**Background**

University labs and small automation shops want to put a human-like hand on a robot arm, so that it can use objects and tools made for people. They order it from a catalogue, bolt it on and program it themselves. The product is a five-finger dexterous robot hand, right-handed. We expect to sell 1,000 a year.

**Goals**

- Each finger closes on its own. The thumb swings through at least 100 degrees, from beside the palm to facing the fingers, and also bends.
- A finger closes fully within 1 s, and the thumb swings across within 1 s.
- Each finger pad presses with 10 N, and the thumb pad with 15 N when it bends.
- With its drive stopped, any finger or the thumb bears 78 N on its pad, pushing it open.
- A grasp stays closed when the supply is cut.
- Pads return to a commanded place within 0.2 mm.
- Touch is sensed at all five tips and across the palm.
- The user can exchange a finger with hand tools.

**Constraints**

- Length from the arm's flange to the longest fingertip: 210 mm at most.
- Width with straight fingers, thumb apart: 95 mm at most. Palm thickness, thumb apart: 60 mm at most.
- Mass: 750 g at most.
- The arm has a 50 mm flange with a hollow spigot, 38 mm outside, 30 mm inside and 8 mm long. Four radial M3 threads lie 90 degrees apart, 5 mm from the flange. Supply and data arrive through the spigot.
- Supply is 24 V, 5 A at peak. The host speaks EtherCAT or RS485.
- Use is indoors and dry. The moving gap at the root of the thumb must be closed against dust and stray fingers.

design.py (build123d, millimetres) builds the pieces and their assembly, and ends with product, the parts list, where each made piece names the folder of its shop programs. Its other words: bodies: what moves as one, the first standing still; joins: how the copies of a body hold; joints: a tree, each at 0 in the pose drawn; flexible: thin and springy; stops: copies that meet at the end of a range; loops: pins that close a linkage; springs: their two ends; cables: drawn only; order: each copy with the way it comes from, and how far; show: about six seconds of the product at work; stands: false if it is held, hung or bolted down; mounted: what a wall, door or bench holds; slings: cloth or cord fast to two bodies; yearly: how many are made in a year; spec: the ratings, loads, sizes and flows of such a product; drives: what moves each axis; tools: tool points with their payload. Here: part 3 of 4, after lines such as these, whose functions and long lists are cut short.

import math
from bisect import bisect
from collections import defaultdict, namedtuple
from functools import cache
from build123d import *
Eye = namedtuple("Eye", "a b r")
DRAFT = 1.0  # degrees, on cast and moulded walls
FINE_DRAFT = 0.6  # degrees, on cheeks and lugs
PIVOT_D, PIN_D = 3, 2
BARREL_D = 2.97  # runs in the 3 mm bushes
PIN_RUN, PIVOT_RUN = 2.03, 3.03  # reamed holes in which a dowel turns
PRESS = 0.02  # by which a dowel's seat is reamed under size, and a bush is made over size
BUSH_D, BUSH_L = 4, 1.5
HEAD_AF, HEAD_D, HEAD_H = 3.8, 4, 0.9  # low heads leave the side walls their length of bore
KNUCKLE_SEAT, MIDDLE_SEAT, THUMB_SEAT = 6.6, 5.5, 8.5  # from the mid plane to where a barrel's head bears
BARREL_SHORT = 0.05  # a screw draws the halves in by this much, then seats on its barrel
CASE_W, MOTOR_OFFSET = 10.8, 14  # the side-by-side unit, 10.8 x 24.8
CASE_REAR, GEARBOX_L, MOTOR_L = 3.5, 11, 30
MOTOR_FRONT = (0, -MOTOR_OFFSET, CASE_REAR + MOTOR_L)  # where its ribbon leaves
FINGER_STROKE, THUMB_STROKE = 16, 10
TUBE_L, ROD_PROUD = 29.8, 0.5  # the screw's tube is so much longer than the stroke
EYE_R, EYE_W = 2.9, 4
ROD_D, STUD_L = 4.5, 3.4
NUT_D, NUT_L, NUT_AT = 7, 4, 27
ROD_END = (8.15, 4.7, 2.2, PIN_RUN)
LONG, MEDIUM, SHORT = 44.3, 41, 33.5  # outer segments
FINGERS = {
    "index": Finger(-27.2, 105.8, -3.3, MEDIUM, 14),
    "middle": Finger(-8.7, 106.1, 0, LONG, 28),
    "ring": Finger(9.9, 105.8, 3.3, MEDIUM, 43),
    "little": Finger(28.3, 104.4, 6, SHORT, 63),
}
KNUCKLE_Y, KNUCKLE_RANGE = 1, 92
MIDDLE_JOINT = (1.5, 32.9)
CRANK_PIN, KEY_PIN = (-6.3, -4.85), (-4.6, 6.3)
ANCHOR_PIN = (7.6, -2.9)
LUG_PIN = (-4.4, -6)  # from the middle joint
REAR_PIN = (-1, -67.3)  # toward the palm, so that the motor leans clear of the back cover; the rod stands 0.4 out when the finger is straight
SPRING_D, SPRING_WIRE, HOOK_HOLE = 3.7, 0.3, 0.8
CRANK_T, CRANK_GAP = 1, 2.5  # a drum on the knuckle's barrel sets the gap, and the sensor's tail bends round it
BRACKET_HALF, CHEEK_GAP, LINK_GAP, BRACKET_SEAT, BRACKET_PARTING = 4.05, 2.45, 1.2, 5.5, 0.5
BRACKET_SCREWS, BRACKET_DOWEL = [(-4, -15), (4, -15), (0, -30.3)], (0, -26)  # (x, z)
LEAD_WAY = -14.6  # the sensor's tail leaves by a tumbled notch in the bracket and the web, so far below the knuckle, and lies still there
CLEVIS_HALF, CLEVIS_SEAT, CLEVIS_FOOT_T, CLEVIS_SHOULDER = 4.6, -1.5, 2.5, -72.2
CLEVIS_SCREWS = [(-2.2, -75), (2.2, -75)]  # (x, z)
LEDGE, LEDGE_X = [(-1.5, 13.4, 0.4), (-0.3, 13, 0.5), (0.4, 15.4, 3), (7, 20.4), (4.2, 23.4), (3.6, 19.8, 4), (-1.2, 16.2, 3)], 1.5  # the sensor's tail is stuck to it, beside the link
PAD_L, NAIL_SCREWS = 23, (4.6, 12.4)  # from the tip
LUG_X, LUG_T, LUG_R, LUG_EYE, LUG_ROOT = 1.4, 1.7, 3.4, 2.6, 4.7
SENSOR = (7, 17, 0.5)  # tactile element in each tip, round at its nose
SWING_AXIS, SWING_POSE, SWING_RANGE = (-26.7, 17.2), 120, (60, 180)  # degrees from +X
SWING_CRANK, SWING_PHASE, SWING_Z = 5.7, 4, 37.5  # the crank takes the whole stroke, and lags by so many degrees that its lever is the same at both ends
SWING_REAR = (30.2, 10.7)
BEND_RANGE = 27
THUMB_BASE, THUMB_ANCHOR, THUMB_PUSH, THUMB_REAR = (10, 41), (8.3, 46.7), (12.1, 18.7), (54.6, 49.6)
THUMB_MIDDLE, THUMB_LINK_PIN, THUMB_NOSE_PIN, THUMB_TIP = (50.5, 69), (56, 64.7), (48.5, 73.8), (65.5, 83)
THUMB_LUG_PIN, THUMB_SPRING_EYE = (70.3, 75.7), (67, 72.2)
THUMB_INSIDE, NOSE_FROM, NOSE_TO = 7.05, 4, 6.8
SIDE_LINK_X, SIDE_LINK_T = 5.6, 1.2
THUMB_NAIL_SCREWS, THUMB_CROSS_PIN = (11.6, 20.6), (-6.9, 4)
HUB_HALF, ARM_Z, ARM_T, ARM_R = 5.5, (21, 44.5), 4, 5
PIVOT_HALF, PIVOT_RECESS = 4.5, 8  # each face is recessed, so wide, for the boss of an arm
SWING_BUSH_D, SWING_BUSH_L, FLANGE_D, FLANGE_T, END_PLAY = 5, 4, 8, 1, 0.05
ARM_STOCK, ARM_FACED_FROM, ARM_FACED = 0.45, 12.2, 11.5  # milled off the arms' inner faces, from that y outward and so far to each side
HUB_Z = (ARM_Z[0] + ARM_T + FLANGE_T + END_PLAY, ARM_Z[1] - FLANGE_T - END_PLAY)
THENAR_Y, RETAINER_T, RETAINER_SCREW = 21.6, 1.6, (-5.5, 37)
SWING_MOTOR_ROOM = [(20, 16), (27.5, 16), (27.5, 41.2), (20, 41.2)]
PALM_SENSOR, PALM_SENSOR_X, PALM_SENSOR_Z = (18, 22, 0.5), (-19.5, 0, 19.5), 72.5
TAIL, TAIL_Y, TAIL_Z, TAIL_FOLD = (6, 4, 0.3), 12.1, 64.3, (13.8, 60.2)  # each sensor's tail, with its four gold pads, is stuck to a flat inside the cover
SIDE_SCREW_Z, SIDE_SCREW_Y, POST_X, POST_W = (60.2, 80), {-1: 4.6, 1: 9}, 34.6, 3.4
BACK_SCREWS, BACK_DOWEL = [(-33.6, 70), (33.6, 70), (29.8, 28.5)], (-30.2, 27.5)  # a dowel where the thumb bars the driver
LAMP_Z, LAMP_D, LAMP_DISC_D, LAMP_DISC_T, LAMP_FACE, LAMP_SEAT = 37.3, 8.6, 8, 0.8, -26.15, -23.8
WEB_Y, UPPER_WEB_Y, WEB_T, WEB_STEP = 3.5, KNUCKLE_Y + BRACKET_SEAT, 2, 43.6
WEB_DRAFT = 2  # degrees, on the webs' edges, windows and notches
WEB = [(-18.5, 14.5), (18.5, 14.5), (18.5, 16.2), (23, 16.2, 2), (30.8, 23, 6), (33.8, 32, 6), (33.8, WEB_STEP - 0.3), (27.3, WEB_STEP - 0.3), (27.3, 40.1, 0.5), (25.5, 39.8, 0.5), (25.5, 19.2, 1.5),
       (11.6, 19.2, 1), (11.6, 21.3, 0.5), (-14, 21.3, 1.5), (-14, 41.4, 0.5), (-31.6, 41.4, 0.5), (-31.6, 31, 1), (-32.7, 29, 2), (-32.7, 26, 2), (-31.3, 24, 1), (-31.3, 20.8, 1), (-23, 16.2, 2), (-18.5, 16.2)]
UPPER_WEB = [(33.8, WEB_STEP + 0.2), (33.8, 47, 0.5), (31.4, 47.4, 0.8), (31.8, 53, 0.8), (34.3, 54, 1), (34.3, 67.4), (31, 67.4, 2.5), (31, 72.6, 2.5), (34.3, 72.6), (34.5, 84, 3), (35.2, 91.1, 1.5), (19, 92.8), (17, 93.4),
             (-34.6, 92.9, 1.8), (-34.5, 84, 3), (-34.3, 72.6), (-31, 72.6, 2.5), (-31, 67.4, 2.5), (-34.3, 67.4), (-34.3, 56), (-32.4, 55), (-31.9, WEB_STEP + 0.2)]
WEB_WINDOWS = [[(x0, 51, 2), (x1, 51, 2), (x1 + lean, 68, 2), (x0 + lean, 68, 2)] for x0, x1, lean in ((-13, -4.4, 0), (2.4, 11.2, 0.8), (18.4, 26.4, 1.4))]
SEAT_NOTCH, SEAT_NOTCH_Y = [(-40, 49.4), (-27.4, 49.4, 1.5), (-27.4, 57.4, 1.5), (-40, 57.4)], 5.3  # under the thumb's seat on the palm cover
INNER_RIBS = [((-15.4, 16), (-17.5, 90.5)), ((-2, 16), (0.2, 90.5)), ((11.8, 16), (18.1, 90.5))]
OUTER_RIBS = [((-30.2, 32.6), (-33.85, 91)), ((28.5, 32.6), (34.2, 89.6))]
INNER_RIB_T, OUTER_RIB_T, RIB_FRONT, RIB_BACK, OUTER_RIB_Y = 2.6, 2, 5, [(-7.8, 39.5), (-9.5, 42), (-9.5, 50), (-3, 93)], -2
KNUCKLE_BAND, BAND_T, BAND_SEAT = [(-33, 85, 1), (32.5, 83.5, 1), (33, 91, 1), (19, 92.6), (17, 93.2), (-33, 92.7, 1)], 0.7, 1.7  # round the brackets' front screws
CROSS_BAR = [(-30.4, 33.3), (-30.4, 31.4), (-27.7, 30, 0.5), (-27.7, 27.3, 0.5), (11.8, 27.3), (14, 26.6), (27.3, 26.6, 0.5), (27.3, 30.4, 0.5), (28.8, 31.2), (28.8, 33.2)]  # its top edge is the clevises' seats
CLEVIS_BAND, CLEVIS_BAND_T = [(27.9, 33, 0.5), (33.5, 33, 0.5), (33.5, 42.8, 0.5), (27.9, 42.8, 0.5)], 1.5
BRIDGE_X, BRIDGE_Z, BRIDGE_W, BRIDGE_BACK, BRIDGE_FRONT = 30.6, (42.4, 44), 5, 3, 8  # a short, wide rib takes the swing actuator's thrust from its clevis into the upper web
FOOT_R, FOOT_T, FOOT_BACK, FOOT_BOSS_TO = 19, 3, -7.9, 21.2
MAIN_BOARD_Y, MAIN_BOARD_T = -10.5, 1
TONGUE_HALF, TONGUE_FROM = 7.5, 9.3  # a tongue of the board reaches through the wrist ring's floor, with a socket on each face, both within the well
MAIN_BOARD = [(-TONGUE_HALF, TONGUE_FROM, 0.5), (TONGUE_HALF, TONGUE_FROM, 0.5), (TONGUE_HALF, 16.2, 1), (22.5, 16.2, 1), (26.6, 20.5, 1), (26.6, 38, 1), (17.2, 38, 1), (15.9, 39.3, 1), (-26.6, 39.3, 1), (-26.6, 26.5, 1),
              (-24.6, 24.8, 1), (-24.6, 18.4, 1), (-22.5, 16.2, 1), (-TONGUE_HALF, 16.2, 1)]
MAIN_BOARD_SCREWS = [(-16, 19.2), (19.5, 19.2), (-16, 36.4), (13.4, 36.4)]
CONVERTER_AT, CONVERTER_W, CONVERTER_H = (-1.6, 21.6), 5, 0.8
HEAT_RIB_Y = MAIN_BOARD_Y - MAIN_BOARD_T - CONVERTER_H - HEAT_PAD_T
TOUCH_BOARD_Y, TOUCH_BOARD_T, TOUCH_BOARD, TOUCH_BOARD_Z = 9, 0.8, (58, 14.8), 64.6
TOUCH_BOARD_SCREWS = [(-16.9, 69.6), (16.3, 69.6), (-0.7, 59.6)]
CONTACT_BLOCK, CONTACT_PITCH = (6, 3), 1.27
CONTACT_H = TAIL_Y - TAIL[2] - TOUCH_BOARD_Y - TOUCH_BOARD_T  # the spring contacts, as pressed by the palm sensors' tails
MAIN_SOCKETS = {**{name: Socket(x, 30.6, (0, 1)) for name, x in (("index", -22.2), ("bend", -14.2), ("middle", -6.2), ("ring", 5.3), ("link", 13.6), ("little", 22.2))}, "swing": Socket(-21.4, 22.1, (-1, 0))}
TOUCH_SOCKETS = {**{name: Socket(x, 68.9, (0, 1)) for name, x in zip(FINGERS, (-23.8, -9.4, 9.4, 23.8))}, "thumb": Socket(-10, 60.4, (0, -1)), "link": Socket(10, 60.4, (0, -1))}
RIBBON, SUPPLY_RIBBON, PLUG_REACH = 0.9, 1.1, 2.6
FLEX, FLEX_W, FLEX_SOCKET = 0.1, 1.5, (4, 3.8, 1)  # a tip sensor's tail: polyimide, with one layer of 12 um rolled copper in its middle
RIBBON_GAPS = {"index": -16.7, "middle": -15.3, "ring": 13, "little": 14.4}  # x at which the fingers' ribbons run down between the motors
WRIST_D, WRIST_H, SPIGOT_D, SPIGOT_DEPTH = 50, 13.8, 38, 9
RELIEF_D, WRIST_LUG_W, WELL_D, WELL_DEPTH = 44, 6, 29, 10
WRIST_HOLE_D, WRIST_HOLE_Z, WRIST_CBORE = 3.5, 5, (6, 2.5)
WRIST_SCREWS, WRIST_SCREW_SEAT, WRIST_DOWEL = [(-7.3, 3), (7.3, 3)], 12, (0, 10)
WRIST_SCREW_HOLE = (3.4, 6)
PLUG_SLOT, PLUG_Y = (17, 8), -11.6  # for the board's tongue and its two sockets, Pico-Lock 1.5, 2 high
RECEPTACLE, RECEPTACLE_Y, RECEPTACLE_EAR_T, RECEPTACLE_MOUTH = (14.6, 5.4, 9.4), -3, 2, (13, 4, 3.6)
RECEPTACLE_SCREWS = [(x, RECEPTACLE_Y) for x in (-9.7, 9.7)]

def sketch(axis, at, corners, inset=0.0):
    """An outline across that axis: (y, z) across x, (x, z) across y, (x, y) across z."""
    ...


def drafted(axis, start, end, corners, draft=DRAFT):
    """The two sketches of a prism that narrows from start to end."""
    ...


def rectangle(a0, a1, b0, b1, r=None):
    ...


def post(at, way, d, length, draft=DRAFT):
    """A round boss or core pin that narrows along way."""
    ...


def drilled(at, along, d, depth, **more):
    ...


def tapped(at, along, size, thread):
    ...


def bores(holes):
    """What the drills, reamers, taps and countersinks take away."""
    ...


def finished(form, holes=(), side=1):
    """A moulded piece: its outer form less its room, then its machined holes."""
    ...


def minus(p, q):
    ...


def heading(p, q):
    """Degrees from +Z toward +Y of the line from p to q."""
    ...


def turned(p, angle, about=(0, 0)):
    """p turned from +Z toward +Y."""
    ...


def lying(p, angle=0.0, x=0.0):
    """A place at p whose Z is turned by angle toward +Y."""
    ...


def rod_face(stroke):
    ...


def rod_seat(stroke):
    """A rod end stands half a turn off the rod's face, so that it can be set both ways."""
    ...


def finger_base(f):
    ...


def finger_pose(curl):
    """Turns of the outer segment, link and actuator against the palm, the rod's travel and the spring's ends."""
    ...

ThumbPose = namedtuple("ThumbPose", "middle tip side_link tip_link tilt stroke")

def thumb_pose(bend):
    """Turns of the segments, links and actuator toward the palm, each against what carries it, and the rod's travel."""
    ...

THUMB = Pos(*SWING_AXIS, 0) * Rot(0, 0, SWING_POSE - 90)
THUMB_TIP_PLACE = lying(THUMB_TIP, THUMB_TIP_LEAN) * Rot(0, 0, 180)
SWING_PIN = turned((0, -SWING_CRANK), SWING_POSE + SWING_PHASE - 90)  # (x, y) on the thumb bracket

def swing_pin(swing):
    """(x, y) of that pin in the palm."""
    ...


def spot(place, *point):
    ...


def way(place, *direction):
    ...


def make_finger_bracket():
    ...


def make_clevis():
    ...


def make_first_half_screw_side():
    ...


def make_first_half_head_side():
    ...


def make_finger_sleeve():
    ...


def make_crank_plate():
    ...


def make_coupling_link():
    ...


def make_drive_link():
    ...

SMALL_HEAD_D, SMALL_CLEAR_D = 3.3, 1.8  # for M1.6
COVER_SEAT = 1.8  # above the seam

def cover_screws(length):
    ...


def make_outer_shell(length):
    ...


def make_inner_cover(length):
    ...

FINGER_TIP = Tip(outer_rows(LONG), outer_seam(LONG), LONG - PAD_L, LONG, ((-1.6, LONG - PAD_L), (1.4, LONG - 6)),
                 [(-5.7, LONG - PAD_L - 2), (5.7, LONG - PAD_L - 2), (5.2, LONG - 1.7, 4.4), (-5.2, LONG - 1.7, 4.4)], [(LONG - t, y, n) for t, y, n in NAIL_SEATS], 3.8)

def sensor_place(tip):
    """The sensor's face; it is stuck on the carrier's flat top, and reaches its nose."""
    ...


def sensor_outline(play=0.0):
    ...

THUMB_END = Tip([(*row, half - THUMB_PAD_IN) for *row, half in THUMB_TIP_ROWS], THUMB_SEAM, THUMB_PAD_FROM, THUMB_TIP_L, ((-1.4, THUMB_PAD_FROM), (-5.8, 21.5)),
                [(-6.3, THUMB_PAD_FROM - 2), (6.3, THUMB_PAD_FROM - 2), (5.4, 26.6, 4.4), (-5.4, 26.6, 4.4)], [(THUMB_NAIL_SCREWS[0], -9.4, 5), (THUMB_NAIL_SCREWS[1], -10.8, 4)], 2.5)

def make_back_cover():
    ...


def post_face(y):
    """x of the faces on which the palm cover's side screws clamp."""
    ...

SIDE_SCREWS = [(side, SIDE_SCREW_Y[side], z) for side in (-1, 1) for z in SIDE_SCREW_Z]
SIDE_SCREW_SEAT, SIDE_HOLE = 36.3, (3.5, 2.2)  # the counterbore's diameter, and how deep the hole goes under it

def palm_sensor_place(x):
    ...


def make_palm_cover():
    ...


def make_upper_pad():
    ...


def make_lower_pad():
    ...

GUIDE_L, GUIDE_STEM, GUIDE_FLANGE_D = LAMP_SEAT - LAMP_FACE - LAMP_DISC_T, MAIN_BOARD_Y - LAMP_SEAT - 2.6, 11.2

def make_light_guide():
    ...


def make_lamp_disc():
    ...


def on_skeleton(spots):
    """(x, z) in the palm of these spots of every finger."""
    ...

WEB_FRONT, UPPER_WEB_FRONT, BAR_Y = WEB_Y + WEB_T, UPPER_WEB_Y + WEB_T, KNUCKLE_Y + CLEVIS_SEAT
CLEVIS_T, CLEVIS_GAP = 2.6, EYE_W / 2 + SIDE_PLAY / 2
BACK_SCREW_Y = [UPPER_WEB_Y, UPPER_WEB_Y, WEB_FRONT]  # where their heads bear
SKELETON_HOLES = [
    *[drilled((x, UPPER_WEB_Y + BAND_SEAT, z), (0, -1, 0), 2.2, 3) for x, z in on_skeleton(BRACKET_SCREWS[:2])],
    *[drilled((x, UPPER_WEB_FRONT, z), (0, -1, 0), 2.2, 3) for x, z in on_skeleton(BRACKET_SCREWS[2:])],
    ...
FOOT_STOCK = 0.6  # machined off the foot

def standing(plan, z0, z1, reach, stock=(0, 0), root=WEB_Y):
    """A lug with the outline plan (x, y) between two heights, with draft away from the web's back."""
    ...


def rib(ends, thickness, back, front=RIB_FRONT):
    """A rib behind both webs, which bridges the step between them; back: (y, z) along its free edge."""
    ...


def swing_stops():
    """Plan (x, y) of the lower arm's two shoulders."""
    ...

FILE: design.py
@cache
def skeleton_form():
    """Ribs and webs on a foot: finger brackets and clevises behind them, thumb arms and swing clevis in front"""
    (ax, ay), (rx, ry) = SWING_AXIS, SWING_REAR
    with BuildPart() as frame:
        loft(drafted("y", WEB_Y, WEB_FRONT, WEB, WEB_DRAFT), ruled=True)
        loft(drafted("y", UPPER_WEB_Y, UPPER_WEB_FRONT, UPPER_WEB, WEB_DRAFT), ruled=True)
        for band, front, thicker in ((KNUCKLE_BAND, UPPER_WEB_FRONT, BAND_T), (CLEVIS_BAND, WEB_FRONT, CLEVIS_BAND_T)):
            loft(drafted("y", front - 0.5, front + thicker, band, 3), ruled=True)
        loft(drafted("y", WEB_FRONT + 0.5, WEB_FRONT - 0.5, [(x, max(z, 19.6)) for x, z in SWING_MOTOR_ROOM], 10), ruled=True, mode=Mode.SUBTRACT)
        for window in WEB_WINDOWS:
            loft(drafted("y", UPPER_WEB_Y, UPPER_WEB_FRONT, window, -WEB_DRAFT), ruled=True, mode=Mode.SUBTRACT)
        for f in FINGERS.values():
            notch = drafted("y", BRACKET_SEAT, BRACKET_SEAT + 4, rectangle(-LINK_GAP, LINK_GAP, LEAD_WAY, -8, 0.4), -WEB_DRAFT)
            loft([finger_base(f) * end for end in notch], ruled=True, mode=Mode.SUBTRACT)
            for x, z in BRACKET_SCREWS[:2]:  # seats for the heads
                seat = [Eye(x, z, 2.15), (x + 2.15, z + 5), (x - 2.15, z + 5)]
                loft([finger_base(f) * end for end in drafted("y", BRACKET_SEAT + BAND_SEAT, BRACKET_SEAT + 4, seat, -3)], ruled=True, mode=Mode.SUBTRACT)
        add([rib(ends, INNER_RIB_T, RIB_BACK) for ends in INNER_RIBS])
        add([rib(ends, OUTER_RIB_T, [(OUTER_RIB_Y, 50)]) for ends in OUTER_RIBS])
        add(rib([(BRIDGE_X, z) for z in BRIDGE_Z], BRIDGE_W, [(BRIDGE_BACK, WEB_STEP)], BRIDGE_FRONT))
        loft(drafted("y", SEAT_NOTCH_Y, 12, SEAT_NOTCH, -DRAFT), ruled=True, mode=Mode.SUBTRACT)
        shoulder = CLEVIS_SHOULDER + (WEB_Y - BAR_Y) * math.tan(math.radians(DRAFT))
        loft(drafted("y", WEB_Y, BAR_Y, CROSS_BAR + [tuple(p) for p in on_skeleton([(side * (CLEVIS_HALF + 0.4), shoulder) for side in (-1, 1)])[::-1]]), ruled=True)
        add([post((x, UPPER_WEB_Y, z), (0, -1, 0), 4.6, UPPER_WEB_Y - OUTER_RIB_Y) for x, z in BACK_SCREWS[:2]])
        foot = [(-FOOT_R, WEB_Y), (-FOOT_R + 1.5, FOOT_BACK + 1, 4), (-10, FOOT_BACK), (10, FOOT_BACK), (FOOT_R - 1.5, FOOT_BACK + 1, 4), (FOOT_R, WEB_Y), (13, 14, 6), (-13, 14, 6)]
        add(standing(foot, WRIST_H, WRIST_H + FOOT_T, (FOOT_BACK - 1, 20), (FOOT_STOCK, 0)))
        for x, y in WRIST_SCREWS:
            add(standing([(x - 3.3, WEB_Y), (x - 3.1, y - 3.3, 2), (x + 3.1, y - 3.3, 2), (x + 3.3, WEB_Y), (x + 3.2, WEB_FRONT + 0.1), (x - 3.2, WEB_FRONT + 0.1)], WRIST_H + 1, FOOT_BOSS_TO, (-2, 8)))
        for z, root, stock in zip(ARM_Z, (WEB_Y, UPPER_WEB_Y), ((0, ARM_STOCK), (ARM_STOCK, 0))):
            add(standing([(ax - ARM_R - 0.2, root), (ax + ARM_R + 0.2, root), Eye(ax, ay, ARM_R)], z, z + ARM_T, (ay + 6,), stock, root))
        add(standing(swing_stops(), ARM_Z[0], ARM_Z[0] + ARM_T, (ay + 6,), (0, ARM_STOCK)))
        for z in (SWING_Z - CLEVIS_GAP - CLEVIS_T, SWING_Z + CLEVIS_GAP):
            add(standing([(rx - 2.85, WEB_Y), (rx + 3.3, WEB_Y), Eye(rx, ry, 2.7)], z, z + CLEVIS_T, (ry + 4,)))
        for side, y, z in SIDE_SCREWS:
            for end in (y + 2.2,) if y > UPPER_WEB_FRONT else (y - 2.4, UPPER_WEB_FRONT - 0.3):
                loft(drafted("y", UPPER_WEB_Y, end, rectangle(side * (POST_X - POST_W), side * post_face(UPPER_WEB_Y), z - 2.6, z + 2.6, 0.8), FINE_DRAFT), ruled=True)
        for x, z in TOUCH_BOARD_SCREWS:
            add([post((x, UPPER_WEB_Y, z), (0, 1, 0), 3.8, TOUCH_BOARD_Y - UPPER_WEB_Y), post((x, UPPER_WEB_Y, z), (0, -1, 0), 3.4, 3)])
        add([post((x, WEB_Y, z), (0, -1, 0), 4.6, WEB_Y - MAIN_BOARD_Y) for x, z in MAIN_BOARD_SCREWS])
        for x, z in MAIN_BOARD_SCREWS[:2]:  # the lower posts run into the foot, so that no thin steel stands between them
            loft(drafted("y", WEB_Y, FOOT_BACK + 2.5, [Eye(x, z, 2.1), Eye(math.copysign(FOOT_R - 3.2, x), WRIST_H + 2.2, 1.8)]), ruled=True)
    return frame.part, None


def make_skeleton():
    ax = SWING_AXIS[0]
    with BuildPart() as frame:
        add(finished(skeleton_form(), SKELETON_HOLES))
        split(bisect_by=Plane.XY.offset(WRIST_H))
        extrude(sketch("y", ARM_FACED_FROM, rectangle(ax - ARM_FACED, ax + ARM_FACED, ARM_Z[0] + ARM_T, ARM_Z[1])), 12, (0, 1, 0), mode=Mode.SUBTRACT)
    return frame.part


WRIST_RADIAL = [drilled((WRIST_D / 2 * c, WRIST_D / 2 * s, WRIST_HOLE_Z), (-c, -s, 0), WRIST_HOLE_D, 7) for c, s in ((1, 0), (0, 1), (-1, 0), (0, -1))]
WRIST_EDGE, RELIEF_R = 0.4, 1.5


def wrist_relief():
    """One of the four pockets between the lugs that centre the adapter."""
    with BuildSketch() as relief:
        Circle(RELIEF_D / 2)
        with Locations((WRIST_LUG_W / 2, WRIST_LUG_W / 2)):
            Rectangle(RELIEF_D, RELIEF_D, align=Align.MIN, mode=Mode.INTERSECT)
        fillet(relief.vertices(), RELIEF_R)
    return relief.sketch


def make_wrist_ring():
    with BuildPart() as ring:
        Cylinder(WRIST_D / 2, WRIST_H, align=(Align.CENTER, Align.CENTER, Align.MIN))
        for d, depth in ((SPIGOT_D, SPIGOT_DEPTH), (WELL_D, WELL_DEPTH)):
            Cylinder(d / 2, depth, align=(Align.CENTER, Align.CENTER, Align.MIN), mode=Mode.SUBTRACT)
        chamfer(ring.edges().group_by(Axis.Z)[0], WRIST_EDGE)
        for k in range(4):
            extrude(wrist_relief().rotate(Axis.Z, 90 * k), SPIGOT_DEPTH, mode=Mode.SUBTRACT)
        with BuildSketch():
            with Locations((0, PLUG_Y)):
                RectangleRounded(*PLUG_SLOT, RELIEF_R)
        extrude(amount=WRIST_H, mode=Mode.SUBTRACT)
        for x, y in WRIST_SCREWS:
            add([post((x, y, 0), (0, 0, 1), d, depth, 0) for d, depth in zip(WRIST_SCREW_HOLE, (WRIST_H, WRIST_SCREW_SEAT))], mode=Mode.SUBTRACT)
        add([post((*at, 0), (0, 0, 1), d, WRIST_H, 0) for at, d in ((WRIST_DOWEL, PIN_RUN), *((at, 2) for at in RECEPTACLE_SCREWS))], mode=Mode.SUBTRACT)  # a dowel and two M2 threads
        add(bores(WRIST_RADIAL) + [post(h["at"], h["along"], *WRIST_CBORE, 0) for h in WRIST_RADIAL], mode=Mode.SUBTRACT)
    return ring.part


def make_main_board():
    """Origin under the wrist axis; Y up the hand, Z toward its back"""
    with BuildPart() as board:
        extrude(sketch("z", 0, MAIN_BOARD), MAIN_BOARD_T, (0, 0, 1))
        with Locations(*MAIN_BOARD_SCREWS):
            Hole(1.1, 2 * MAIN_BOARD_T)
    return board.part


def make_touch_board():
    """Origin under the wrist axis; Y up the hand, Z toward the palm"""
    with BuildPart() as board:
        with BuildSketch():
            with Locations((0, TOUCH_BOARD_Z)):
                RectangleRounded(*TOUCH_BOARD, 1.5)
            with Locations(*[(-x, z) for x, z in TOUCH_BOARD_SCREWS]):
                Circle(SMALL_CLEAR_D / 2, mode=Mode.SUBTRACT)
        extrude(amount=TOUCH_BOARD_T)
    return board.part


# ---------------------------------------------------------------- barrels and springs
def barrel_length(seat):
    return 2 * seat - BARREL_SHORT


def barrel_holes(seat):
    return [tapped((0, 0, -barrel_length(seat)), (0, 0, 1), 2, 4.6)]


SOCKET_AF, SOCKET_DEEP, BARREL_LEAD = 2, 0.6, 0.12


def make_barrel(seat, hexagon_head=True):
    """A pivot with a head at one end and an M2 thread in the other. Origin under the head."""
    with BuildPart() as barrel:
        Cylinder(BARREL_D / 2, barrel_length(seat), align=(Align.CENTER, Align.CENTER, Align.MAX))
        chamfer(barrel.edges().group_by(Axis.Z)[0], BARREL_LEAD, BARREL_LEAD / 2, reference=barrel.faces().filter_by(GeomType.CYLINDER)[0])
        with BuildSketch():
            RegularPolygon(HEAD_AF / 2, 6, major_radius=False) if hexagon_head else Circle(HEAD_D / 2)
        extrude(amount=HEAD_H)
        with BuildSketch(Plane.XY.offset(HEAD_H)):
            RegularPolygon(SOCKET_AF / 2, 6, major_radius=False)
        extrude(amount=-SOCKET_DEEP, mode=Mode.SUBTRACT)
        add(bores(barrel_holes(seat)), mode=Mode.SUBTRACT)
    return barrel.part


SPRING_ENDS = {name: finger_pose(f.curl).spring for name, f in FINGERS.items()} | {"thumb": (THUMB_LINK_PIN, THUMB_SPRING_EYE)}
HOOK_ON = {name: 2.9 if name in FINGERS else 1.9 for name in SPRING_ENDS}  # from the pin that the first hook lies on to the first coil
HOOK_EYE = 1.7  # from the hole in the link's tab to the last coil


def spring_length(name):
    return round(math.dist(*SPRING_ENDS[name]) - HOOK_ON[name] - HOOK_EYE, 2)


def make_spring(name):
    """Takes up the play of a linkage"""
    # The coils alone. One hook lies round a 3 mm pin, the other goes through the link's tab
    # The four fingers share one spring, here at four lengths.
    with BuildPart() as spring:
        with BuildSketch():
            Circle(SPRING_D / 2)
            Circle(SPRING_D / 2 - SPRING_WIRE, mode=Mode.SUBTRACT)
        extrude(amount=spring_length(name))
    return spring.part


# ---------------------------------------------------------------- bought parts
UP, DOWN = (Align.CENTER, Align.CENTER, Align.MIN), (Align.CENTER, Align.CENTER, Align.MAX)


def make_actuator_case(stroke, eye_turn=0):
    """Force cell, gearbox, coreless motor with its driver, and the screw's tube"""
    half = CASE_W / 2
    with BuildPart() as case:
        extrude(sketch("z", CASE_REAR, rectangle(-half, half, -half, half, 2.5)), TUBE_L + stroke, (0, 0, 1))
        extrude(sketch("z", CASE_REAR, [(-half, 0), Eye(0, -MOTOR_OFFSET, half), (half, 0)]), MOTOR_L, (0, 0, 1))
        for k in range(6):  # cooling ribs
            with BuildSketch(Plane.XY.offset(CASE_REAR + GEARBOX_L + 2 + 2.6 * k)):
                with Locations((0, -MOTOR_OFFSET)):
                    Circle(half + 0.6)
                    Circle(half - 0.6, mode=Mode.SUBTRACT)
                    Rectangle(2 * CASE_W, CASE_W, align=(Align.CENTER, Align.MAX), mode=Mode.INTERSECT)
            extrude(amount=1.2, mode=Mode.SUBTRACT)
        extrude(sketch("x", 0, [Eye(0, 0, EYE_R), (EYE_R, CASE_REAR + 1), (-EYE_R, CASE_REAR + 1)]).rotate(Axis.Z, eye_turn), EYE_W / 2 - 0.05, both=True)
        add(post((-EYE_W, 0, 0), (1, 0, 0), PIVOT_RUN, 2 * EYE_W, 0).rotate(Axis.Z, eye_turn), mode=Mode.SUBTRACT)
        with Locations((0, 0, NUT_AT)):
            Cylinder(NUT_D / 2 + 0.05, NUT_L + stroke, align=UP, mode=Mode.SUBTRACT)
            Cylinder(ROD_D / 2 + 0.025, TUBE_L + stroke, align=UP, mode=Mode.SUBTRACT)
    return case.part


def make_actuator_rod(stroke):
    """Retracted"""
    with BuildPart() as rod:
        with Locations((0, 0, NUT_AT)):
            Cylinder(NUT_D / 2, NUT_L, align=UP)
            Cylinder(ROD_D / 2, rod_face(stroke) - NUT_AT, align=UP)
            Cylinder(1.5, rod_face(stroke) + STUD_L - NUT_AT, align=UP)
    return rod.part


def make_bush(bore=PIVOT_D, outside=BUSH_D + PRESS, length=BUSH_L):
    with BuildPart() as bush:
        Cylinder(outside / 2, length)
        chamfer(bush.edges().filter_by(GeomType.CIRCLE), 0.1)
        Hole(bore / 2)
    return bush.part

def make_dowel(d, length):
    with BuildPart() as dowel:
        Cylinder(d / 2, length, align=UP)
        chamfer(dowel.edges().filter_by(GeomType.CIRCLE), d / 10)
    return dowel.part


def make_swing_bush():
    """Its flange on z = 0."""
    with BuildPart() as bush:
        Cylinder((SWING_BUSH_D + PRESS) / 2, SWING_BUSH_L - FLANGE_T, align=DOWN)
        chamfer(bush.edges().group_by(Axis.Z)[0], 0.3)
        Cylinder(FLANGE_D / 2, FLANGE_T, align=UP)
        Hole(PIVOT_RUN / 2)
    return bush.part


HEADS = {("ISO7045", 1.6): (3.2, 1.3), ("ISO7045", 2): (4, 1.6), ("TAPPING", 1.4): (2.7, 1.16), ("ISO4762", 1.6): (3, 1.6), ("ISO4762", 3): (5.5, 3), ("ISO10642", 2): (4.48, 1.24), ("wafer", 2): (HEAD_D, 0.8)}


def make_screw(kind, size, length):
    d, h = HEADS[kind, size]
    cheese = [(size / 2, 0), (d / 2, 0), (d / 2, h, 0.2), (0, h)]
    head = {"ISO10642": [(size / 2, -h), (d / 2, 0), (0, 0)], "ISO4762": cheese, "wafer": cheese}.get(kind, [(size / 2, 0), (d / 2, 0), (d / 2, 0.4 * h), (0.31 * d, h, 0.6), (0, h)])
    with BuildPart() as screw:
        revolve(sketch("y", 0, [(0, -length), (0.38 * size, -length), (size / 2, 0.12 * size - length), *head]), Axis.Z)
        with BuildSketch(Plane.XY.offset(head[-1][1])):
            if kind in ("ISO7045", "TAPPING", "wafer"):
                Rectangle(size, size / 4)
                Rectangle(size / 4, size)
            else:
                RegularPolygon(0.36 * size, 6, major_radius=False)
        extrude(amount=-0.55 * h, mode=Mode.SUBTRACT)
    return screw.part


def make_palm_sensor():
    """On its bed in the middle of the palm, with its tail folded through the cover"""
    (w, h, t), (wide, long, thin) = PALM_SENSOR, TAIL
    (y, z), top = TAIL_FOLD, TAIL_Z + long / 2
    with BuildPart() as sensor:
        with Locations(palm_sensor_place(0)):
            Box(w, t, h, align=(Align.CENTER, Align.MAX, Align.CENTER))
        fold = [(y + thin, z + 2), (y + thin, z - thin, 0.8 + thin), (TAIL_Y - thin, z - thin, 0.8 + thin), (TAIL_Y - thin, top), (TAIL_Y, top), (TAIL_Y, z, 0.8), (y, z, 0.8), (y, z + 2)]
        extrude(sketch("x", 0, fold), wide / 2, both=True)
    return sensor.part


def make_tip_sensor():
    """Its face on y = 0"""
    with BuildPart() as sensor:
        extrude(sketch("y", 0, sensor_outline()), SENSOR[2], (0, -1, 0))
    return sensor.part


def make_contact_block():
    """Four spring fingers in a housing, as pressed down"""
    with BuildPart() as block:
        Box(*CONTACT_BLOCK, CONTACT_H - 0.4, align=UP)
        with GridLocations(CONTACT_PITCH, 0, 4, 1):
            Box(0.6, 1.2, CONTACT_H, align=UP)
    return block.part


def make_receptacle():
    """Its ears on z = 0, its keyed mouth below"""
    (wide, deep, high), (mouth_w, mouth_d, mouth_h) = RECEPTACLE, RECEPTACLE_MOUTH
    with BuildPart() as receptacle:
        extrude(sketch("z", 0, [Eye(x, 0, deep / 2) for x, _ in RECEPTACLE_SCREWS]), RECEPTACLE_EAR_T, (0, 0, -1))
        Box(wide, deep, high, align=DOWN)
        with BuildSketch(Plane.XY.offset(-high)) as mouth:
            Rectangle(mouth_w, mouth_d)
            chamfer(mouth.vertices().group_by(Axis.Y)[0], 0.8)
            with GridLocations(2, 2, 5, 2):
                Circle(0.25, mode=Mode.SUBTRACT)
        extrude(amount=mouth_h, mode=Mode.SUBTRACT)
        with Locations(*[(x, 0) for x, _ in RECEPTACLE_SCREWS]):
            Hole(1.1, high)
    return receptacle.part


def make_tile(height):
    """The converter, and the pad that lies on it"""
    with BuildPart() as tile:
        Box(CONVERTER_W, CONVERTER_W, height, align=UP)
    return tile.part


# ---------------------------------------------------------------- where each copy goes, what holds it, and its way in
PLACES, BODIES, LOADS = defaultdict(list), defaultdict(list, palm=[]), {}
JOINS, JOINTS, STOPS, LOOPS, DRIVES, TOOLS, SPRINGS, CABLES = ([] for _ in range(8))
X, Y, Z, HERE = (1, 0, 0), (0, 1, 0), (0, 0, 1), Location()
WORKING, STALL, ROD_SPEED = 105, 150, 13  # N, N and mm/s of an actuator
TIP_FORCE, PASSIVE_LOAD = {"finger": 10, "thumb": 15}, 78  # N that a pad gives with its actuator near stall, and N that a finger or the thumb bears with its actuator stopped
FOLLOW_PLAY = 0.3  # degrees


def back(direction):
    return tuple(-v for v in direction)


def put(name, body, place, *joins):
    """Places a copy, and joins it to other copies."""
    PLACES[name].append(place)
    copy = f"{name}-{len(PLACES[name])}"
    BODIES[body].append(copy)
    JOINS.extend([copy, other, how] for other, how in joins)
    return copy


def facing(place, point, direction):
    """A place at that point whose Z points that way."""
    return place * Location(Plane(point, x_dir=Y if direction[0] else X, z_dir=direction))


def step(copies, place=HERE, direction=None, travel=0):
    return {"put": [copies] if isinstance(copies, str) else list(copies), **({"from": way(place, *direction), "travel": travel} if direction else {})}


def by_way(copy, place, *moves):
    """A step whose way out is several straight moves."""
    return {"put": [copy], "path": [[round(v, 2) for v in way(place, *move)] for move in moves]}


def group(name, steps, place, direction, travel):
    return [{"group": name, "steps": steps}, step("@" + name, place, direction, travel)]


def cross_pin(d, length, body, place, at, *pressed):
    """A dowel across the mid plane."""
    return put(f"Dowel {d}x{length}", body, facing(place, (-length / 2, *at), X), *[(p, "press") for p in pressed])


def bush_pair(body, place, at, x, seats):
    """Two bushes, and the steps that press them in from outside."""
    return [step(put("Bush", body, facing(place, (side * x, *at), X), (seat, "press")), place, (side, 0, 0), 8) for side, seat in zip((-1, 1), seats)]


def pivot(barrel, seat, body, place, at):
    """A barrel from one side and its screw from the other."""
    return [step(put(barrel, body, facing(place, (-seat, *at), back(X)) * Rot(0, 0, 30)), place, back(X), 2 * seat + 8),
            step(put("Wafer screw M2x4", body, facing(place, (seat, *at), X)), place, X, 10)]


def swept(turn, low, high, drawn):
    """The range of a joint that only follows: what turn gives from low to high, against the pose as drawn."""
    turns = [turn(low + (high - low) * k / 24) - turn(drawn) for k in range(25)]
    return min(turns) - FOLLOW_PLAY, max(turns) + FOLLOW_PLAY


def hinge(name, on, moves, place, at, span=None, axis=back(X)):
    JOINTS.append({"name": name, "type": "hinge", "on": on, "moves": moves, "at": spot(place, 0, *at), "axis": way(place, *axis), **({"range": [round(v, 2) for v in span]} if span else {})})


def loop(first, second, place, at):
    LOOPS.append({"between": [first, second], "at": spot(place, 0, *at), "axis": way(place, *X)})


def actuator(name, on, place, out, rock, end, eye_turn=0):
    """An actuator that rocks on its rear eye, with its rod end screwed on; out: how far its rod has run."""
    kinds, stroke = (("Actuator case", "Actuator rod"), FINGER_STROKE) if name in FINGERS else ((f"{name.title()} actuator case", "Thumb actuator rod"), THUMB_STROKE)
    case = put(kinds[0], name + " case", place)
    place = place * Rot(0, 0, eye_turn)
    rod = put(kinds[1], name + " rod", place * Pos(0, 0, out))
    eye = put(end, name + " rod", place * Pos(0, 0, rod_seat(stroke) + out))
    hinge(name + " rock", on, name + " case", place, (0, 0), rock)
    JOINTS.append({"name": name + " rod", "type": "slide", "on": name + " case", "moves": name + " rod", "at": spot(place, 0, 0, rod_face(stroke)), "axis": way(place, *Z),
                   "range": [round(-out, 2), round(stroke - out, 2)]})
    return [case, rod], [step([case, rod]), step(eye, place, Z, 8)]


def drive(joint, by, lever, degrees, stroke):
    """lever: mm of rod for a radian of the joint, at mid stroke."""
    # Torques are those at mid stroke and fall toward its ends; the speed is the unloaded mean; the brake is the self-locking screw
    DRIVES.append({"joint": joint, "by": by, "rated": round(WORKING * lever / 1000, 2), "peak": round(STALL * lever / 1000, 2), "speed": round(degrees * ROD_SPEED / stroke), "brake": True})
    next(j for j in JOINTS if j["name"] == joint)["holds_by"] = by


def fingertip(name, pad, place, at, gives, bears):
    TOOLS.append({"on": pad, "at": spot(place, 0, *at), "payload_kg": round(gives / 9.81, 1)})
    LOADS[name] = {"on": pad, "at": spot(place, 0, *at), "newtons": bears, "way": way(place, *back(Y))}


def spring(name, place, bodies, path=((12, 0, 0),)):
    a, b = SPRING_ENDS[name]
    at = place * lying(a, heading(a, b)) * Pos(0, 0, HOOK_ON[name])
    copy = put(f"{name.title()} spring", bodies[0], at)
    SPRINGS.append({"copy": copy, "from": [bodies[0], spot(at, 0, 0, 0)], "to": [bodies[1], spot(at, 0, 0, spring_length(name))]})
    return by_way(copy, place, *path)


def lead(d, *points):
    """A cable through (body, place, point, direction)."""
    CABLES.append({"d": d, "finish": "black rubber", "through": [[body, spot(place, *at), way(place, *Vector(to).normalized())] for body, place, at, to in points]})


def into(name, d, board="main", sign=1):
    """Where a lead enters its plug or socket, or leaves it."""
    sockets, face, side = {"main": (MAIN_SOCKETS, MAIN_BOARD_Y - MAIN_BOARD_T, -1), "touch": (TOUCH_SOCKETS, TOUCH_BOARD_Y + TOUCH_BOARD_T, 1)}[board]
    x, z, (u, v) = sockets[name]
    reach, high = (FLEX_SOCKET[1] / 2, FLEX_SOCKET[2] / 2) if d == FLEX else (PLUG_REACH, 0.9)
    return ("palm", HERE, (x + u * reach, face + side * high, z + v * reach), (-u * sign, 0, -v * sign))


def padded(kind, tip, body, place):
    """The pad is stretched over carrier and sensor until its lip snaps into the rebate, where the screws through the nail trap it."""
    carrier = put(f"{kind} carrier", body, place)
    sensor = put("Tip sensor", body, place * sensor_place(tip), (carrier, "glue"))
    pad = put(f"{kind} pad", body, place, (carrier, "snap"))
    screws = [put(f"Tapping screw 1.4x{n}", body, facing(place, (0, y, z), back(Y))) for z, y, n in tip.screws]
    return pad, [*group(body + " pad", [step(carrier), step(sensor, place, Y, 8), step(pad, place, Y, 15)], place, Y, 15), step(screws, place, back(Y), 12)]


LENGTHS = {LONG: "Long", MEDIUM: "Medium", SHORT: "Short"}


def fit_finger(name, f):
    base, pose = finger_base(f), finger_pose(f.curl)
    first_at = base * lying((0, 0), f.curl)
    outer_at = base * lying(turned(MIDDLE_JOINT, f.curl), pose.outer)
    link_at = base * lying(ANCHOR_PIN, pose.link) * lying(minus((0, 0), ANCHOR_PIN))
    first, outer, link = (f"{name} {part}" for part in ("first", "outer", "link"))
    curls = (0, KNUCKLE_RANGE, f.curl)
    hinge(name, "palm", first, base, (0, 0), (-f.curl, KNUCKLE_RANGE - f.curl))
    hinge(name + " middle", first, outer, outer_at, (0, 0), swept(lambda curl: finger_pose(curl).outer - curl, *curls))
    hinge(name + " link", "palm", link, base, ANCHOR_PIN, swept(lambda curl: finger_pose(curl).link, *curls))
    loop(link, outer, outer_at, LUG_PIN)
    loop(name + " rod", first, first_at, CRANK_PIN)

    by, steps = actuator(name, "palm", base * lying(REAR_PIN, pose.tilt), pose.stroke, swept(lambda curl: finger_pose(curl).tilt, *curls), "Drive link")
    drive(name, by, math.hypot(*CRANK_PIN), KNUCKLE_RANGE, finger_pose(KNUCKLE_RANGE).stroke - finger_pose(0).stroke)
    plates = [put("Crank plate", first, first_at * Pos(side * (CRANK_GAP + CRANK_T) / 2, 0, 0)) for side in (-1, 1)]
    steps += [step(plates[0], base, back(X), 12), step(cross_pin(2, 5, first, first_at, CRANK_PIN, *plates), base, X, 14),
              step(put("Knuckle drum", first, facing(first_at, (0, 0, 0), X)), base, X, 10), step(plates[1], base, X, 12), step(cross_pin(3, 10, first, first_at, KEY_PIN, *plates), base, X, 18)]
    bracket, clevis = put("Finger bracket", "palm", base), put("Actuator clevis", "palm", base)
    steps += group(name + " bracket", [step(bracket), *bush_pair("palm", base, (0, 0), BRACKET_HALF - BUSH_L / 2, [bracket] * 2)], base, Y, 30)
    steps += [step(clevis, base, back(Z), 15), step(cross_pin(3, 8, "palm", base, REAR_PIN, clevis), base, X, 15)]

    shell = put(f"{LENGTHS[f.length]} outer shell", outer, outer_at)
    pad, inner = padded("Finger", FINGER_TIP, outer, outer_at * Pos(0, 0, f.length - LONG))
    coupler = put("Coupling link", link, link_at)
    steps += group(name + " outer segment", [
        step(shell), *bush_pair(outer, outer_at, (0, 0), LUG_X + LUG_T / 2, [shell] * 2), *inner, step(put(f"{LENGTHS[f.length]} inner cover", outer, outer_at), outer_at, Y, 15),
        step([put("Pan screw M1.6x4", outer, facing(outer_at, (x, y + COVER_SEAT, z), Y)) for x, y, z in cover_screws(f.length)], outer_at, Y, 12),
        step(coupler, link_at, back(Z), 15), step(cross_pin(2, 6, link, outer_at, LUG_PIN, coupler), base, X, 15)], link_at, Y, 40)
    steps += [step(cross_pin(2, 8, link, base, ANCHOR_PIN, coupler), base, X, 18), spring(name, base, (first, link))]
    halves = [put(f"First half {side} side", first, first_at) for side in ("head", "screw")]
    steps += [step(halves[0], base, back(X), 18), step(halves[1], base, X, 18), *pivot("Knuckle barrel", KNUCKLE_SEAT, first, first_at, (0, 0)), *pivot("Middle barrel", MIDDLE_SEAT, first, first_at, MIDDLE_JOINT),
              by_way(put("Finger sleeve", first, first_at), first_at, (0, 0, 30), (0, *turned((12, 60), pose.outer - f.curl)))]
    STOPS.append({"joint": name, "at": -f.curl, "between": [halves[1], bracket]})
    fingertip(name, pad, outer_at, (3, f.length - PAD_L / 2), TIP_FORCE["finger"], PASSIVE_LOAD)
    # The actuator's ribbon leaves the motor's front in a free loop, which takes up its rocking, and runs down beside it
    case_at, gap = base * lying(REAR_PIN, pose.tilt), RIBBON_GAPS[name]
    side = math.copysign(1, gap - f.x)
    lead(RIBBON, (name + " case", case_at, MOTOR_FRONT, Z), (name + " case", case_at, (side * 3.8, -MOTOR_OFFSET, MOTOR_FRONT[2] + 4.2), (side, 0, 0)),
         (name + " case", case_at, (side * 7.4, -MOTOR_OFFSET, MOTOR_FRONT[2]), back(Z)), ("palm", HERE, (gap, -18.5, 56), back(Z)), ("palm", HERE, (gap, -14.5, 42), (0, 0.2, -1)), into(name, RIBBON))
    # The sensor's tail is taped to the ledge, beside the link, so that each joint has its own bow of slack: one in the outer segment, one in the bracket.
    # It stands off the middle barrel on the palm side, and rolls onto the knuckle's drum without sliding; no moving bend is under 15 times its thickness
    start, beside, drum = f.length - PAD_L, -LEDGE_X - FLEX_W / 2 - 0.2, BUSH_D / 2 + 1.5 * FLEX
    lead(FLEX, (outer, outer_at * Pos(0, 0, f.length - LONG) * sensor_place(FINGER_TIP), (0, -SENSOR[2] / 2, -SENSOR[1] / 2), (0, -0.4, -1)), (outer, outer_at, (0, -5.8 - start / 10, start / 2 + 3.8), back(Z)),
         (outer, outer_at, (0, -3.3, 5.3), (0, 1, -0.8)), (outer, outer_at, (0, -0.3, 2.8), (0, 1, -0.6)), (first, first_at, (0, 3.4, 30.9), (0, -0.4, -1)), (first, first_at, (0, 2.7, 27.8), back(Z)),
         (first, first_at, (beside, 3.8, 22.4), (0, -0.1, -1)), (first, first_at, (beside, 1, 18.2), (0, -1, -0.75)), (first, first_at, (beside, -1.5, 14.8), (0, -0.15, -1)),
         (first, first_at, (0, -1.9, 8.5), back(Z)), (first, first_at, (0, -drum, 0.2), back(Z)), ("palm", base, (0, 0.1 - drum, -0.65), (0, 0.33, -1)), ("palm", base, (0, -0.2, -5), (0, 0.15, -1)),
         ("palm", base, (0, -0.2, -11.4), back(Z)), ("palm", base, (0, 2.8, LEAD_WAY + 0.3), Y), ("palm", base, (0, 7.6, LEAD_WAY + 0.3), Y), ("palm", base, (0, 9.4, -16.4), back(Z)), into(name, FLEX, "touch"))
    dowel = put("Dowel 2x4", "palm", facing(base, (BRACKET_DOWEL[0], BRACKET_SEAT - 2, BRACKET_DOWEL[1]), Y), ("Skeleton-1", "press"))
    screws = [put(f"Pan screw M2x{n}", "palm", facing(base, (x, BRACKET_SEAT + seat, z), Y)) for (x, z), seat, n in zip(BRACKET_SCREWS, (BAND_SEAT, BAND_SEAT, WEB_T), (6, 6, 4))]
    rear = [put("Pan screw M2x6", "palm", facing(base, (x, CLEVIS_SEAT - CLEVIS_FOOT_T, z), back(Y))) for x, z in CLEVIS_SCREWS]
    return [step(dowel, HERE, back(Y), 25), *group(name + " finger", steps, HERE, back(Y), 110), step(screws, HERE, Y, 15), step(rear, HERE, back(Y), 30)]


def fit_thumb():
    swing, base, middle, tip = "thumb bracket", "thumb base", "thumb middle", "thumb tip"
    tip_at, pose, bent = THUMB * THUMB_TIP_PLACE, thumb_pose(0), thumb_pose(BEND_RANGE)
    spans = ThumbPose(*(swept(lambda bend: thumb_pose(bend)[k], 0, BEND_RANGE, 0) for k in range(len(pose))))
    hinge("thumb swing", "palm", swing, THUMB, (0, SWING_Z), [v - SWING_POSE for v in SWING_RANGE], Z)
    hinge("thumb bend", swing, base, THUMB, THUMB_BASE, (0, BEND_RANGE), X)
    hinge(middle, base, middle, THUMB, THUMB_MIDDLE, spans.middle, X)
    hinge(tip, middle, tip, THUMB, THUMB_TIP, spans.tip, X)
    hinge("thumb side links", swing, "thumb side links", THUMB, THUMB_ANCHOR, spans.side_link, X)
    hinge("thumb tip link", base, "thumb tip link", THUMB, THUMB_NOSE_PIN, spans.tip_link, X)
    for pair, at in ((("thumb side links", middle), THUMB_LINK_PIN), (("thumb tip link", tip), THUMB_LUG_PIN), (("bend rod", swing), THUMB_PUSH)):
        loop(*pair, THUMB, at)

    bracket = put("Thumb bracket", swing, THUMB)
    steps = [step(bracket), *bush_pair(swing, THUMB, THUMB_BASE, PIVOT_HALF - BUSH_L / 2, [bracket] * 2)]
    rear_at = THUMB * lying(THUMB_REAR, heading(THUMB_REAR, THUMB_PUSH)) * Rot(0, 0, 180)
    by, inner = actuator("bend", base, rear_at, pose.stroke, spans.tilt, "Rod end")
    drive("thumb bend", by, (bent.stroke - pose.stroke) / math.radians(BEND_RANGE), BEND_RANGE, bent.stroke - pose.stroke)
    steps += [*group("bend actuator", inner, rear_at, back(Z), 25), step(cross_pin(2, 10, swing, THUMB, THUMB_PUSH, bracket), THUMB, X, 18)]
    links = [put("Side link", "thumb side links", THUMB * Pos(side * (SIDE_LINK_X + SIDE_LINK_T / 2), 0, 0)) for side in (-1, 1)]
    # The dowel turns, greased, in the bracket; both links are pressed onto it, with their far eyes in line on a mandrel
    pinned = [step(links[0]), step(cross_pin(2, 14, "thumb side links", THUMB, THUMB_ANCHOR, *links), THUMB, X, 8)]
    steps += [*group("pinned side link", pinned, THUMB, back(X), 22), step(links[1], THUMB, X, 8)]

    shell, link = put("Thumb tip", tip, tip_at), put("Tip link", "thumb tip link", THUMB)
    pad, inner = padded("Thumb", THUMB_END, tip, tip_at)
    tip_steps = [step(shell), *bush_pair(tip, tip_at, (0, 0), LUG_X + LUG_T / 2, [shell] * 2), step(cross_pin(2, 14, tip, tip_at, THUMB_CROSS_PIN, shell), tip_at, X, 20), *inner,
                 step(link, THUMB, back(Y), 15), step(cross_pin(2, 6, "thumb tip link", THUMB, THUMB_LUG_PIN, link), THUMB, X, 15)]
    for side, kind in ((-1, "head"), (1, "screw")):
        half = put(f"Thumb shell {kind} side", base, THUMB)
        bush = put("Bush", base, facing(THUMB, (side * (NOSE_TO - BUSH_L / 2), *THUMB_MIDDLE), X), (half, "press"))
        steps += group(f"thumb shell {kind} side", [step(half), step(bush, THUMB, (side, 0, 0), 8)], THUMB, (side, 0, 0), 25)
    steps += [*pivot("Knuckle barrel", KNUCKLE_SEAT, base, THUMB, THUMB_BASE), *pivot("Thumb barrel", THUMB_SEAT, base, THUMB, THUMB_REAR),
              *group("thumb tip segment", tip_steps, THUMB, (0, 0.6, 0.8), 30), step(cross_pin(2, 12, "thumb tip link", THUMB, THUMB_NOSE_PIN, link), THUMB, X, 22)]
    barrels, screws = zip(pivot("Thumb barrel", THUMB_SEAT, middle, THUMB, THUMB_MIDDLE), pivot("Thumb barrel", THUMB_SEAT, middle, THUMB, THUMB_LINK_PIN), pivot("Knuckle barrel", KNUCKLE_SEAT, middle, THUMB, THUMB_TIP))
    steps += [step(put("Thumb middle head side", middle, THUMB), THUMB, back(X), 22), *barrels, spring("thumb", THUMB, (middle, "thumb tip link"), ((3, 0, 0), (0, 22, -2))),
              step(put("Thumb middle screw side", middle, THUMB), THUMB, X, 22), *screws, by_way(put("Thumb sleeve", middle, THUMB), THUMB, (0, 8, 12), (0, 10, 40))]
    fingertip("thumb", pad, tip_at, (-2.5, 19), TIP_FORCE["thumb"], PASSIVE_LOAD)

    crank, rear = Vector(*swing_pin(SWING_POSE), SWING_Z), Vector(*SWING_REAR, SWING_Z)
    swing_at = Location(Plane(rear, x_dir=Vector(Z).cross(crank - rear), z_dir=crank - rear))
    rock = swept(lambda turn: heading(SWING_REAR, swing_pin(turn)), *SWING_RANGE, SWING_POSE)
    by, inner = actuator("swing", "palm", swing_at, (crank - rear).length - rod_seat(THUMB_STROKE) - ROD_END[0], rock, "Rod end", 90)
    drive("thumb swing", by, SWING_CRANK, SWING_RANGE[1] - SWING_RANGE[0], math.dist(*map(swing_pin, SWING_RANGE)))
    STOPS.extend({"joint": "thumb swing", "at": end - SWING_POSE, "between": [bracket, "Skeleton-1"]} for end in SWING_RANGE)
    LOOPS.append({"between": ["swing rod", swing], "at": spot(HERE, *crank), "axis": list(Z)})
    steps += [*group("swing actuator", inner, swing_at, back(Z), 20), step(put("Dowel 2x10", swing, THUMB * Pos(*SWING_PIN, HUB_Z[1] - 10.1), (bracket, "press")), HERE, Z, 60)]

    # The swing's ribbon and its plug go through a tumbled window of 11 x 6 between the skeleton's ribs, where nothing moves; the bend's ribbon passes open edges
    lead(RIBBON, ("swing case", swing_at, MOTOR_FRONT, Z), ("palm", HERE, (-10.5, 3, 24.3), back(Y)), ("palm", HERE, (-10.6, -4.5, 24.3), back(Y)), ("palm", HERE, (-14.8, -8.7, 24.2), back(X)),
         ("palm", HERE, (-24.6, -5.9, 22.6), back(X)), ("palm", HERE, (-27.7, -9, 22.5), back(Y)), into("swing", RIBBON))
    lead(RIBBON, ("bend case", rear_at * Pos(1.5, 0, 0), MOTOR_FRONT, Z), ("bend case", THUMB, (-1.5, 14.6, 43.8), Z), ("bend case", THUMB, (-1.5, 9.5, 50), (0, -1, 0.1)),
         ("palm", HERE, (-29, 16.6, 49.3), (-0.1, -1, 0)), ("palm", HERE, (-32.2, 10.8, 48.9), (-0.6, -1, -0.5)), ("palm", HERE, (-33.4, 4, 45.5), (0, -1, -0.1)), ("palm", HERE, (-32.5, -8, 45), (0.1, -1, -0.6)),
         ("palm", HERE, (-26, -17.6, 38), (1, -0.2, -0.1)), ("palm", HERE, (-18.5, -17.4, 37.9), (1, 0.2, -0.1)), into("bend", RIBBON))
    # The sensor's tail passes the joints on their palm side, where bending only slackens it, is taped inside the base segment on the same side, and crosses the swing axis on edge
    lead(FLEX, (tip, tip_at * sensor_place(THUMB_END), (0, -SENSOR[2] / 2, -SENSOR[1] / 2), (0, -0.3, -1)), (tip, tip_at, (0, -3.9, 5.6), back(Z)), (tip, tip_at, (0, -0.4, 3), (0, 1, -0.3)),
         (middle, THUMB, (0, 62.4, 83.2), (0, -0.6, -1)), (middle, THUMB, (2.4, 55.5, 78.4), (0, -1, -0.7)), (base, THUMB, (2.4, 49.5, 71.5), (0, -1, -0.6)), (base, THUMB, (2.4, 42.4, 68.6), (0, -1, -0.7)),
         (base, THUMB, (2.4, 30, 59.7), (0, -1, -0.7)), (base, THUMB, (2.4, 21, 54), (0, -1, -0.4)), (swing, THUMB, (2, 8.3, 50), back(Y)), ("palm", THUMB, (2, -3.4, 49.2), back(Y)),
         ("palm", HERE, (-15, 10.3, 51), (1, 0, 0.5)), into("thumb", FLEX, "touch"))

    # The journals are pressed into the bracket until they are flush with the arms, and turn in the flanged bushes
    mount, journals = [], []
    for z, inward, length in ((ARM_Z[0] + ARM_T, 1, 10), (ARM_Z[1], -1, 8)):
        at = facing(HERE, (*SWING_AXIS, z), (0, 0, inward))
        mount.append(by_way(put("Swing bush", "palm", at, ("Skeleton-1", "press")), HERE, (0, 0, 4 * inward), (0, 20, 0)))
        journals.append(step(put(f"Dowel 3x{length}", swing, at * Pos(0, 0, -ARM_T), (bracket, "press")), at, back(Z), 70))
    rear_pin = put("Dowel 3x8", "palm", Pos(*SWING_REAR, SWING_Z - 4), ("Skeleton-1", "press"))
    return mount + group("thumb", steps, HERE, Y, 60) + journals + [step(rear_pin, HERE, back(Z), 45)]


def fit_touch_board():
    board, face = put("Touch board", "palm", Pos(0, TOUCH_BOARD_Y, 0) * Rot(90, 0, 0) * Rot(0, 180, 0)), TOUCH_BOARD_Y + TOUCH_BOARD_T
    blocks = [put("Contact block", "palm", Pos(x, face, TAIL_Z) * Rot(-90, 0, 0), (board, "solder")) for x in PALM_SENSOR_X]
    screws = [put("Pan screw M1.6x4", "palm", facing(HERE, (x, face, z), Y)) for x, z in TOUCH_BOARD_SCREWS]
    return [*group("touch board", [step(board), step(blocks, HERE, Y, 5)], HERE, Y, 90), step(screws, HERE, Y, 90)]


def fit_main_board():
    place = Pos(0, MAIN_BOARD_Y, 0) * Rot(90, 0, 0)
    board = put("Main board", "palm", place)
    converter = put("Converter", "palm", place * Pos(*CONVERTER_AT, MAIN_BOARD_T), (board, "solder"))
    screws = [put("Wafer screw M2x4", "palm", facing(HERE, (x, MAIN_BOARD_Y - MAIN_BOARD_T, z), back(Y))) for x, z in MAIN_BOARD_SCREWS]
    lead(RIBBON, into("link", RIBBON, "touch", -1), ("palm", HERE, (16, 10.2, 52), (1, 0, -0.3)), ("palm", HERE, (29, 10.4, 50.3), X), ("palm", HERE, (33.2, 6, 50), back(Y)), ("palm", HERE, (32.3, -8, 45), (-0.1, -1, -0.6)),
         ("palm", HERE, (25.5, -17.6, 37.2), (-1, -0.2, -0.1)), ("palm", HERE, (19, -17.6, 37.7), (-1, 0.2, 0)), into("link", RIBBON))
    return [*group("main board", [step(board), step(converter, place, Z, 5)], place, Z, 25), step(screws, place, Z, 20)]


def fit_wrist():
    """The ring goes on over the main board's tongue; the receptacle's two leads are plugged into that before it is screwed down."""
    dowel = put("Dowel 2x6", "palm", Pos(*WRIST_DOWEL, WRIST_H - 3.2), ("Skeleton-1", "press"))
    screws = [put("Socket screw M3x8", "palm", facing(HERE, (x, y, WRIST_SCREW_SEAT), back(Z))) for x, y in WRIST_SCREWS]
    ring, receptacle = put("Wrist ring", "palm", HERE), put("Wrist receptacle", "palm", Pos(0, RECEPTACLE_Y, WELL_DEPTH))
    ears = [put("Pan screw M2x5", "palm", facing(HERE, (*at, WELL_DEPTH - RECEPTACLE_EAR_T), back(Z))) for at in RECEPTACLE_SCREWS]
    for d, y, z in ((RIBBON, MAIN_BOARD_Y + 1, 6.2), (SUPPLY_RIBBON, MAIN_BOARD_Y - MAIN_BOARD_T - 1, 4.9)):
        lead(d, ("palm", HERE, (0, y, TONGUE_FROM + 0.5), back(Z)), ("palm", HERE, (0, RECEPTACLE_Y - RECEPTACLE[1] / 2, z), Y))
    return [step(dowel, HERE, back(Z), 10), step(ring, HERE, back(Z), 20), step(screws, HERE, back(Z), 25), step(receptacle, HERE, back(Z), 15), step(ears, HERE, back(Z), 20)]

def fit_back_cover():
    cover, lamp = put("Back cover", "palm", HERE), facing(HERE, (0, LAMP_SEAT, LAMP_Z), Y)
    guide = put("Light guide", "palm", lamp, (cover, "glue"))
    disc = put("Lamp disc", "palm", lamp * Pos(0, 0, -GUIDE_L - LAMP_DISC_T), (guide, "glue"))
    screws = [put(f"Pan screw M2x{n}", "palm", facing(HERE, (x, y, z), Y)) for (x, z), y, n in zip(BACK_SCREWS, BACK_SCREW_Y, (12, 12, 6))]
    dowel = put("Dowel 2x6", "palm", facing(HERE, (BACK_DOWEL[0], WEB_FRONT, BACK_DOWEL[1]), back(Y)), (cover, "press"))
    pad = put("Heat pad", "palm", facing(HERE, (CONVERTER_AT[0], HEAT_RIB_Y, CONVERTER_AT[1]), Y), (cover, "glue"))
    return [*group("back", [step(cover), step(dowel, HERE, Y, 10), step(pad, HERE, Y, 25), step(guide, HERE, Y, 35), step(disc, HERE, back(Y), 8)], HERE, back(Y), 40), step(screws, HERE, Y, 25)]


def fit_palm_cover():
    """The cover's last move presses the sensors' tails onto the touch board's spring contacts: nothing is plugged."""
    cover = put("Palm cover", "palm", HERE)
    sensors = [put("Palm sensor", "palm", Pos(x, 0, 0), (cover, "glue")) for x in PALM_SENSOR_X]
    pads = [put(name, "palm", HERE, (cover, "glue")) for name in ("Upper palm pad", "Lower palm pad")]
    screws = [(side, put("Socket screw M1.6x5", "palm", facing(HERE, (side * SIDE_SCREW_SEAT, y, z), (side, 0, 0)))) for side, y, z in SIDE_SCREWS]
    bellows = put("Bellows", "thumb base", THUMB)
    return [{"group": "palm", "steps": [step(cover), {"put": sensors, "in_place": "threaded"}, step(pads, HERE, Y, 12)]}, by_way("@palm", HERE, (0, 10, 0), (7, 7, 0), (20, 10, 0), (70, 0, 0)),
            *[step([s for at, s in screws if at == side], HERE, (side, 0, 0), 45) for side in (-1, 1)],
            by_way(bellows, THUMB, (0, 40, 28), (0, 25, 35), (0, 15, 60)),
            by_way(put("Bellows retainer", "palm", HERE), HERE, (8.7, 5.2, 0), (30, 10, 0)),
            step(put("Countersunk screw M2x4", "palm", facing(HERE, (RETAINER_SCREW[0], THENAR_Y + RETAINER_T, RETAINER_SCREW[1]), Y)), HERE, Y, 90)]


ORDER = [step(put("Skeleton", "palm", HERE))]
for finger_name, finger in FINGERS.items():
    ORDER += fit_finger(finger_name, finger)
ORDER += fit_touch_board() + fit_thumb() + fit_main_board() + fit_wrist() + fit_back_cover() + fit_palm_cover()


def copies(name, piece):
    return [place * piece for place in PLACES[name]]


if __name__ == "__main__":
    assembly = Compound(children=[
        *copies("Skeleton", make_skeleton()),  # Skeleton
        *copies("Wrist ring", make_wrist_ring()),  # Wrist ring
        *copies("Back cover", make_back_cover()),  # Back cover
        *copies("Palm cover", make_palm_cover()),  # Palm cover
        *copies("Upper palm pad", make_upper_pad()),  # Upper palm pad
        *copies("Lower palm pad", make_lower_pad()),  # Lower palm pad
        *copies("Light guide", make_light_guide()),  # Light guide
        *copies("Lamp disc", make_lamp_disc()),  # Lamp disc
        *copies("Main board", make_main_board()),  # Main board
        *copies("Touch board", make_touch_board()),  # Touch board
        *copies("Finger bracket", make_finger_bracket()),  # Finger bracket
        *copies("Actuator clevis", make_clevis()),  # Actuator clevis
        *copies("Crank plate", make_crank_plate()),  # Crank plate
        *copies("Drive link", make_drive_link()),  # Drive link
        *copies("Coupling link", make_coupling_link()),  # Coupling link
        *copies("First half head side", make_first_half_head_side()),  # First half head side
        *copies("First half screw side", make_first_half_screw_side()),  # First half screw side
        *copies("Finger sleeve", make_finger_sleeve()),  # Finger sleeve
        *copies("Long outer shell", make_outer_shell(LONG)),  # Long outer shell
        *copies("Long inner cover", make_inner_cover(LONG)),  # Long inner cover
        *copies("Medium outer shell", make_outer_shell(MEDIUM)),  # Medium outer shell
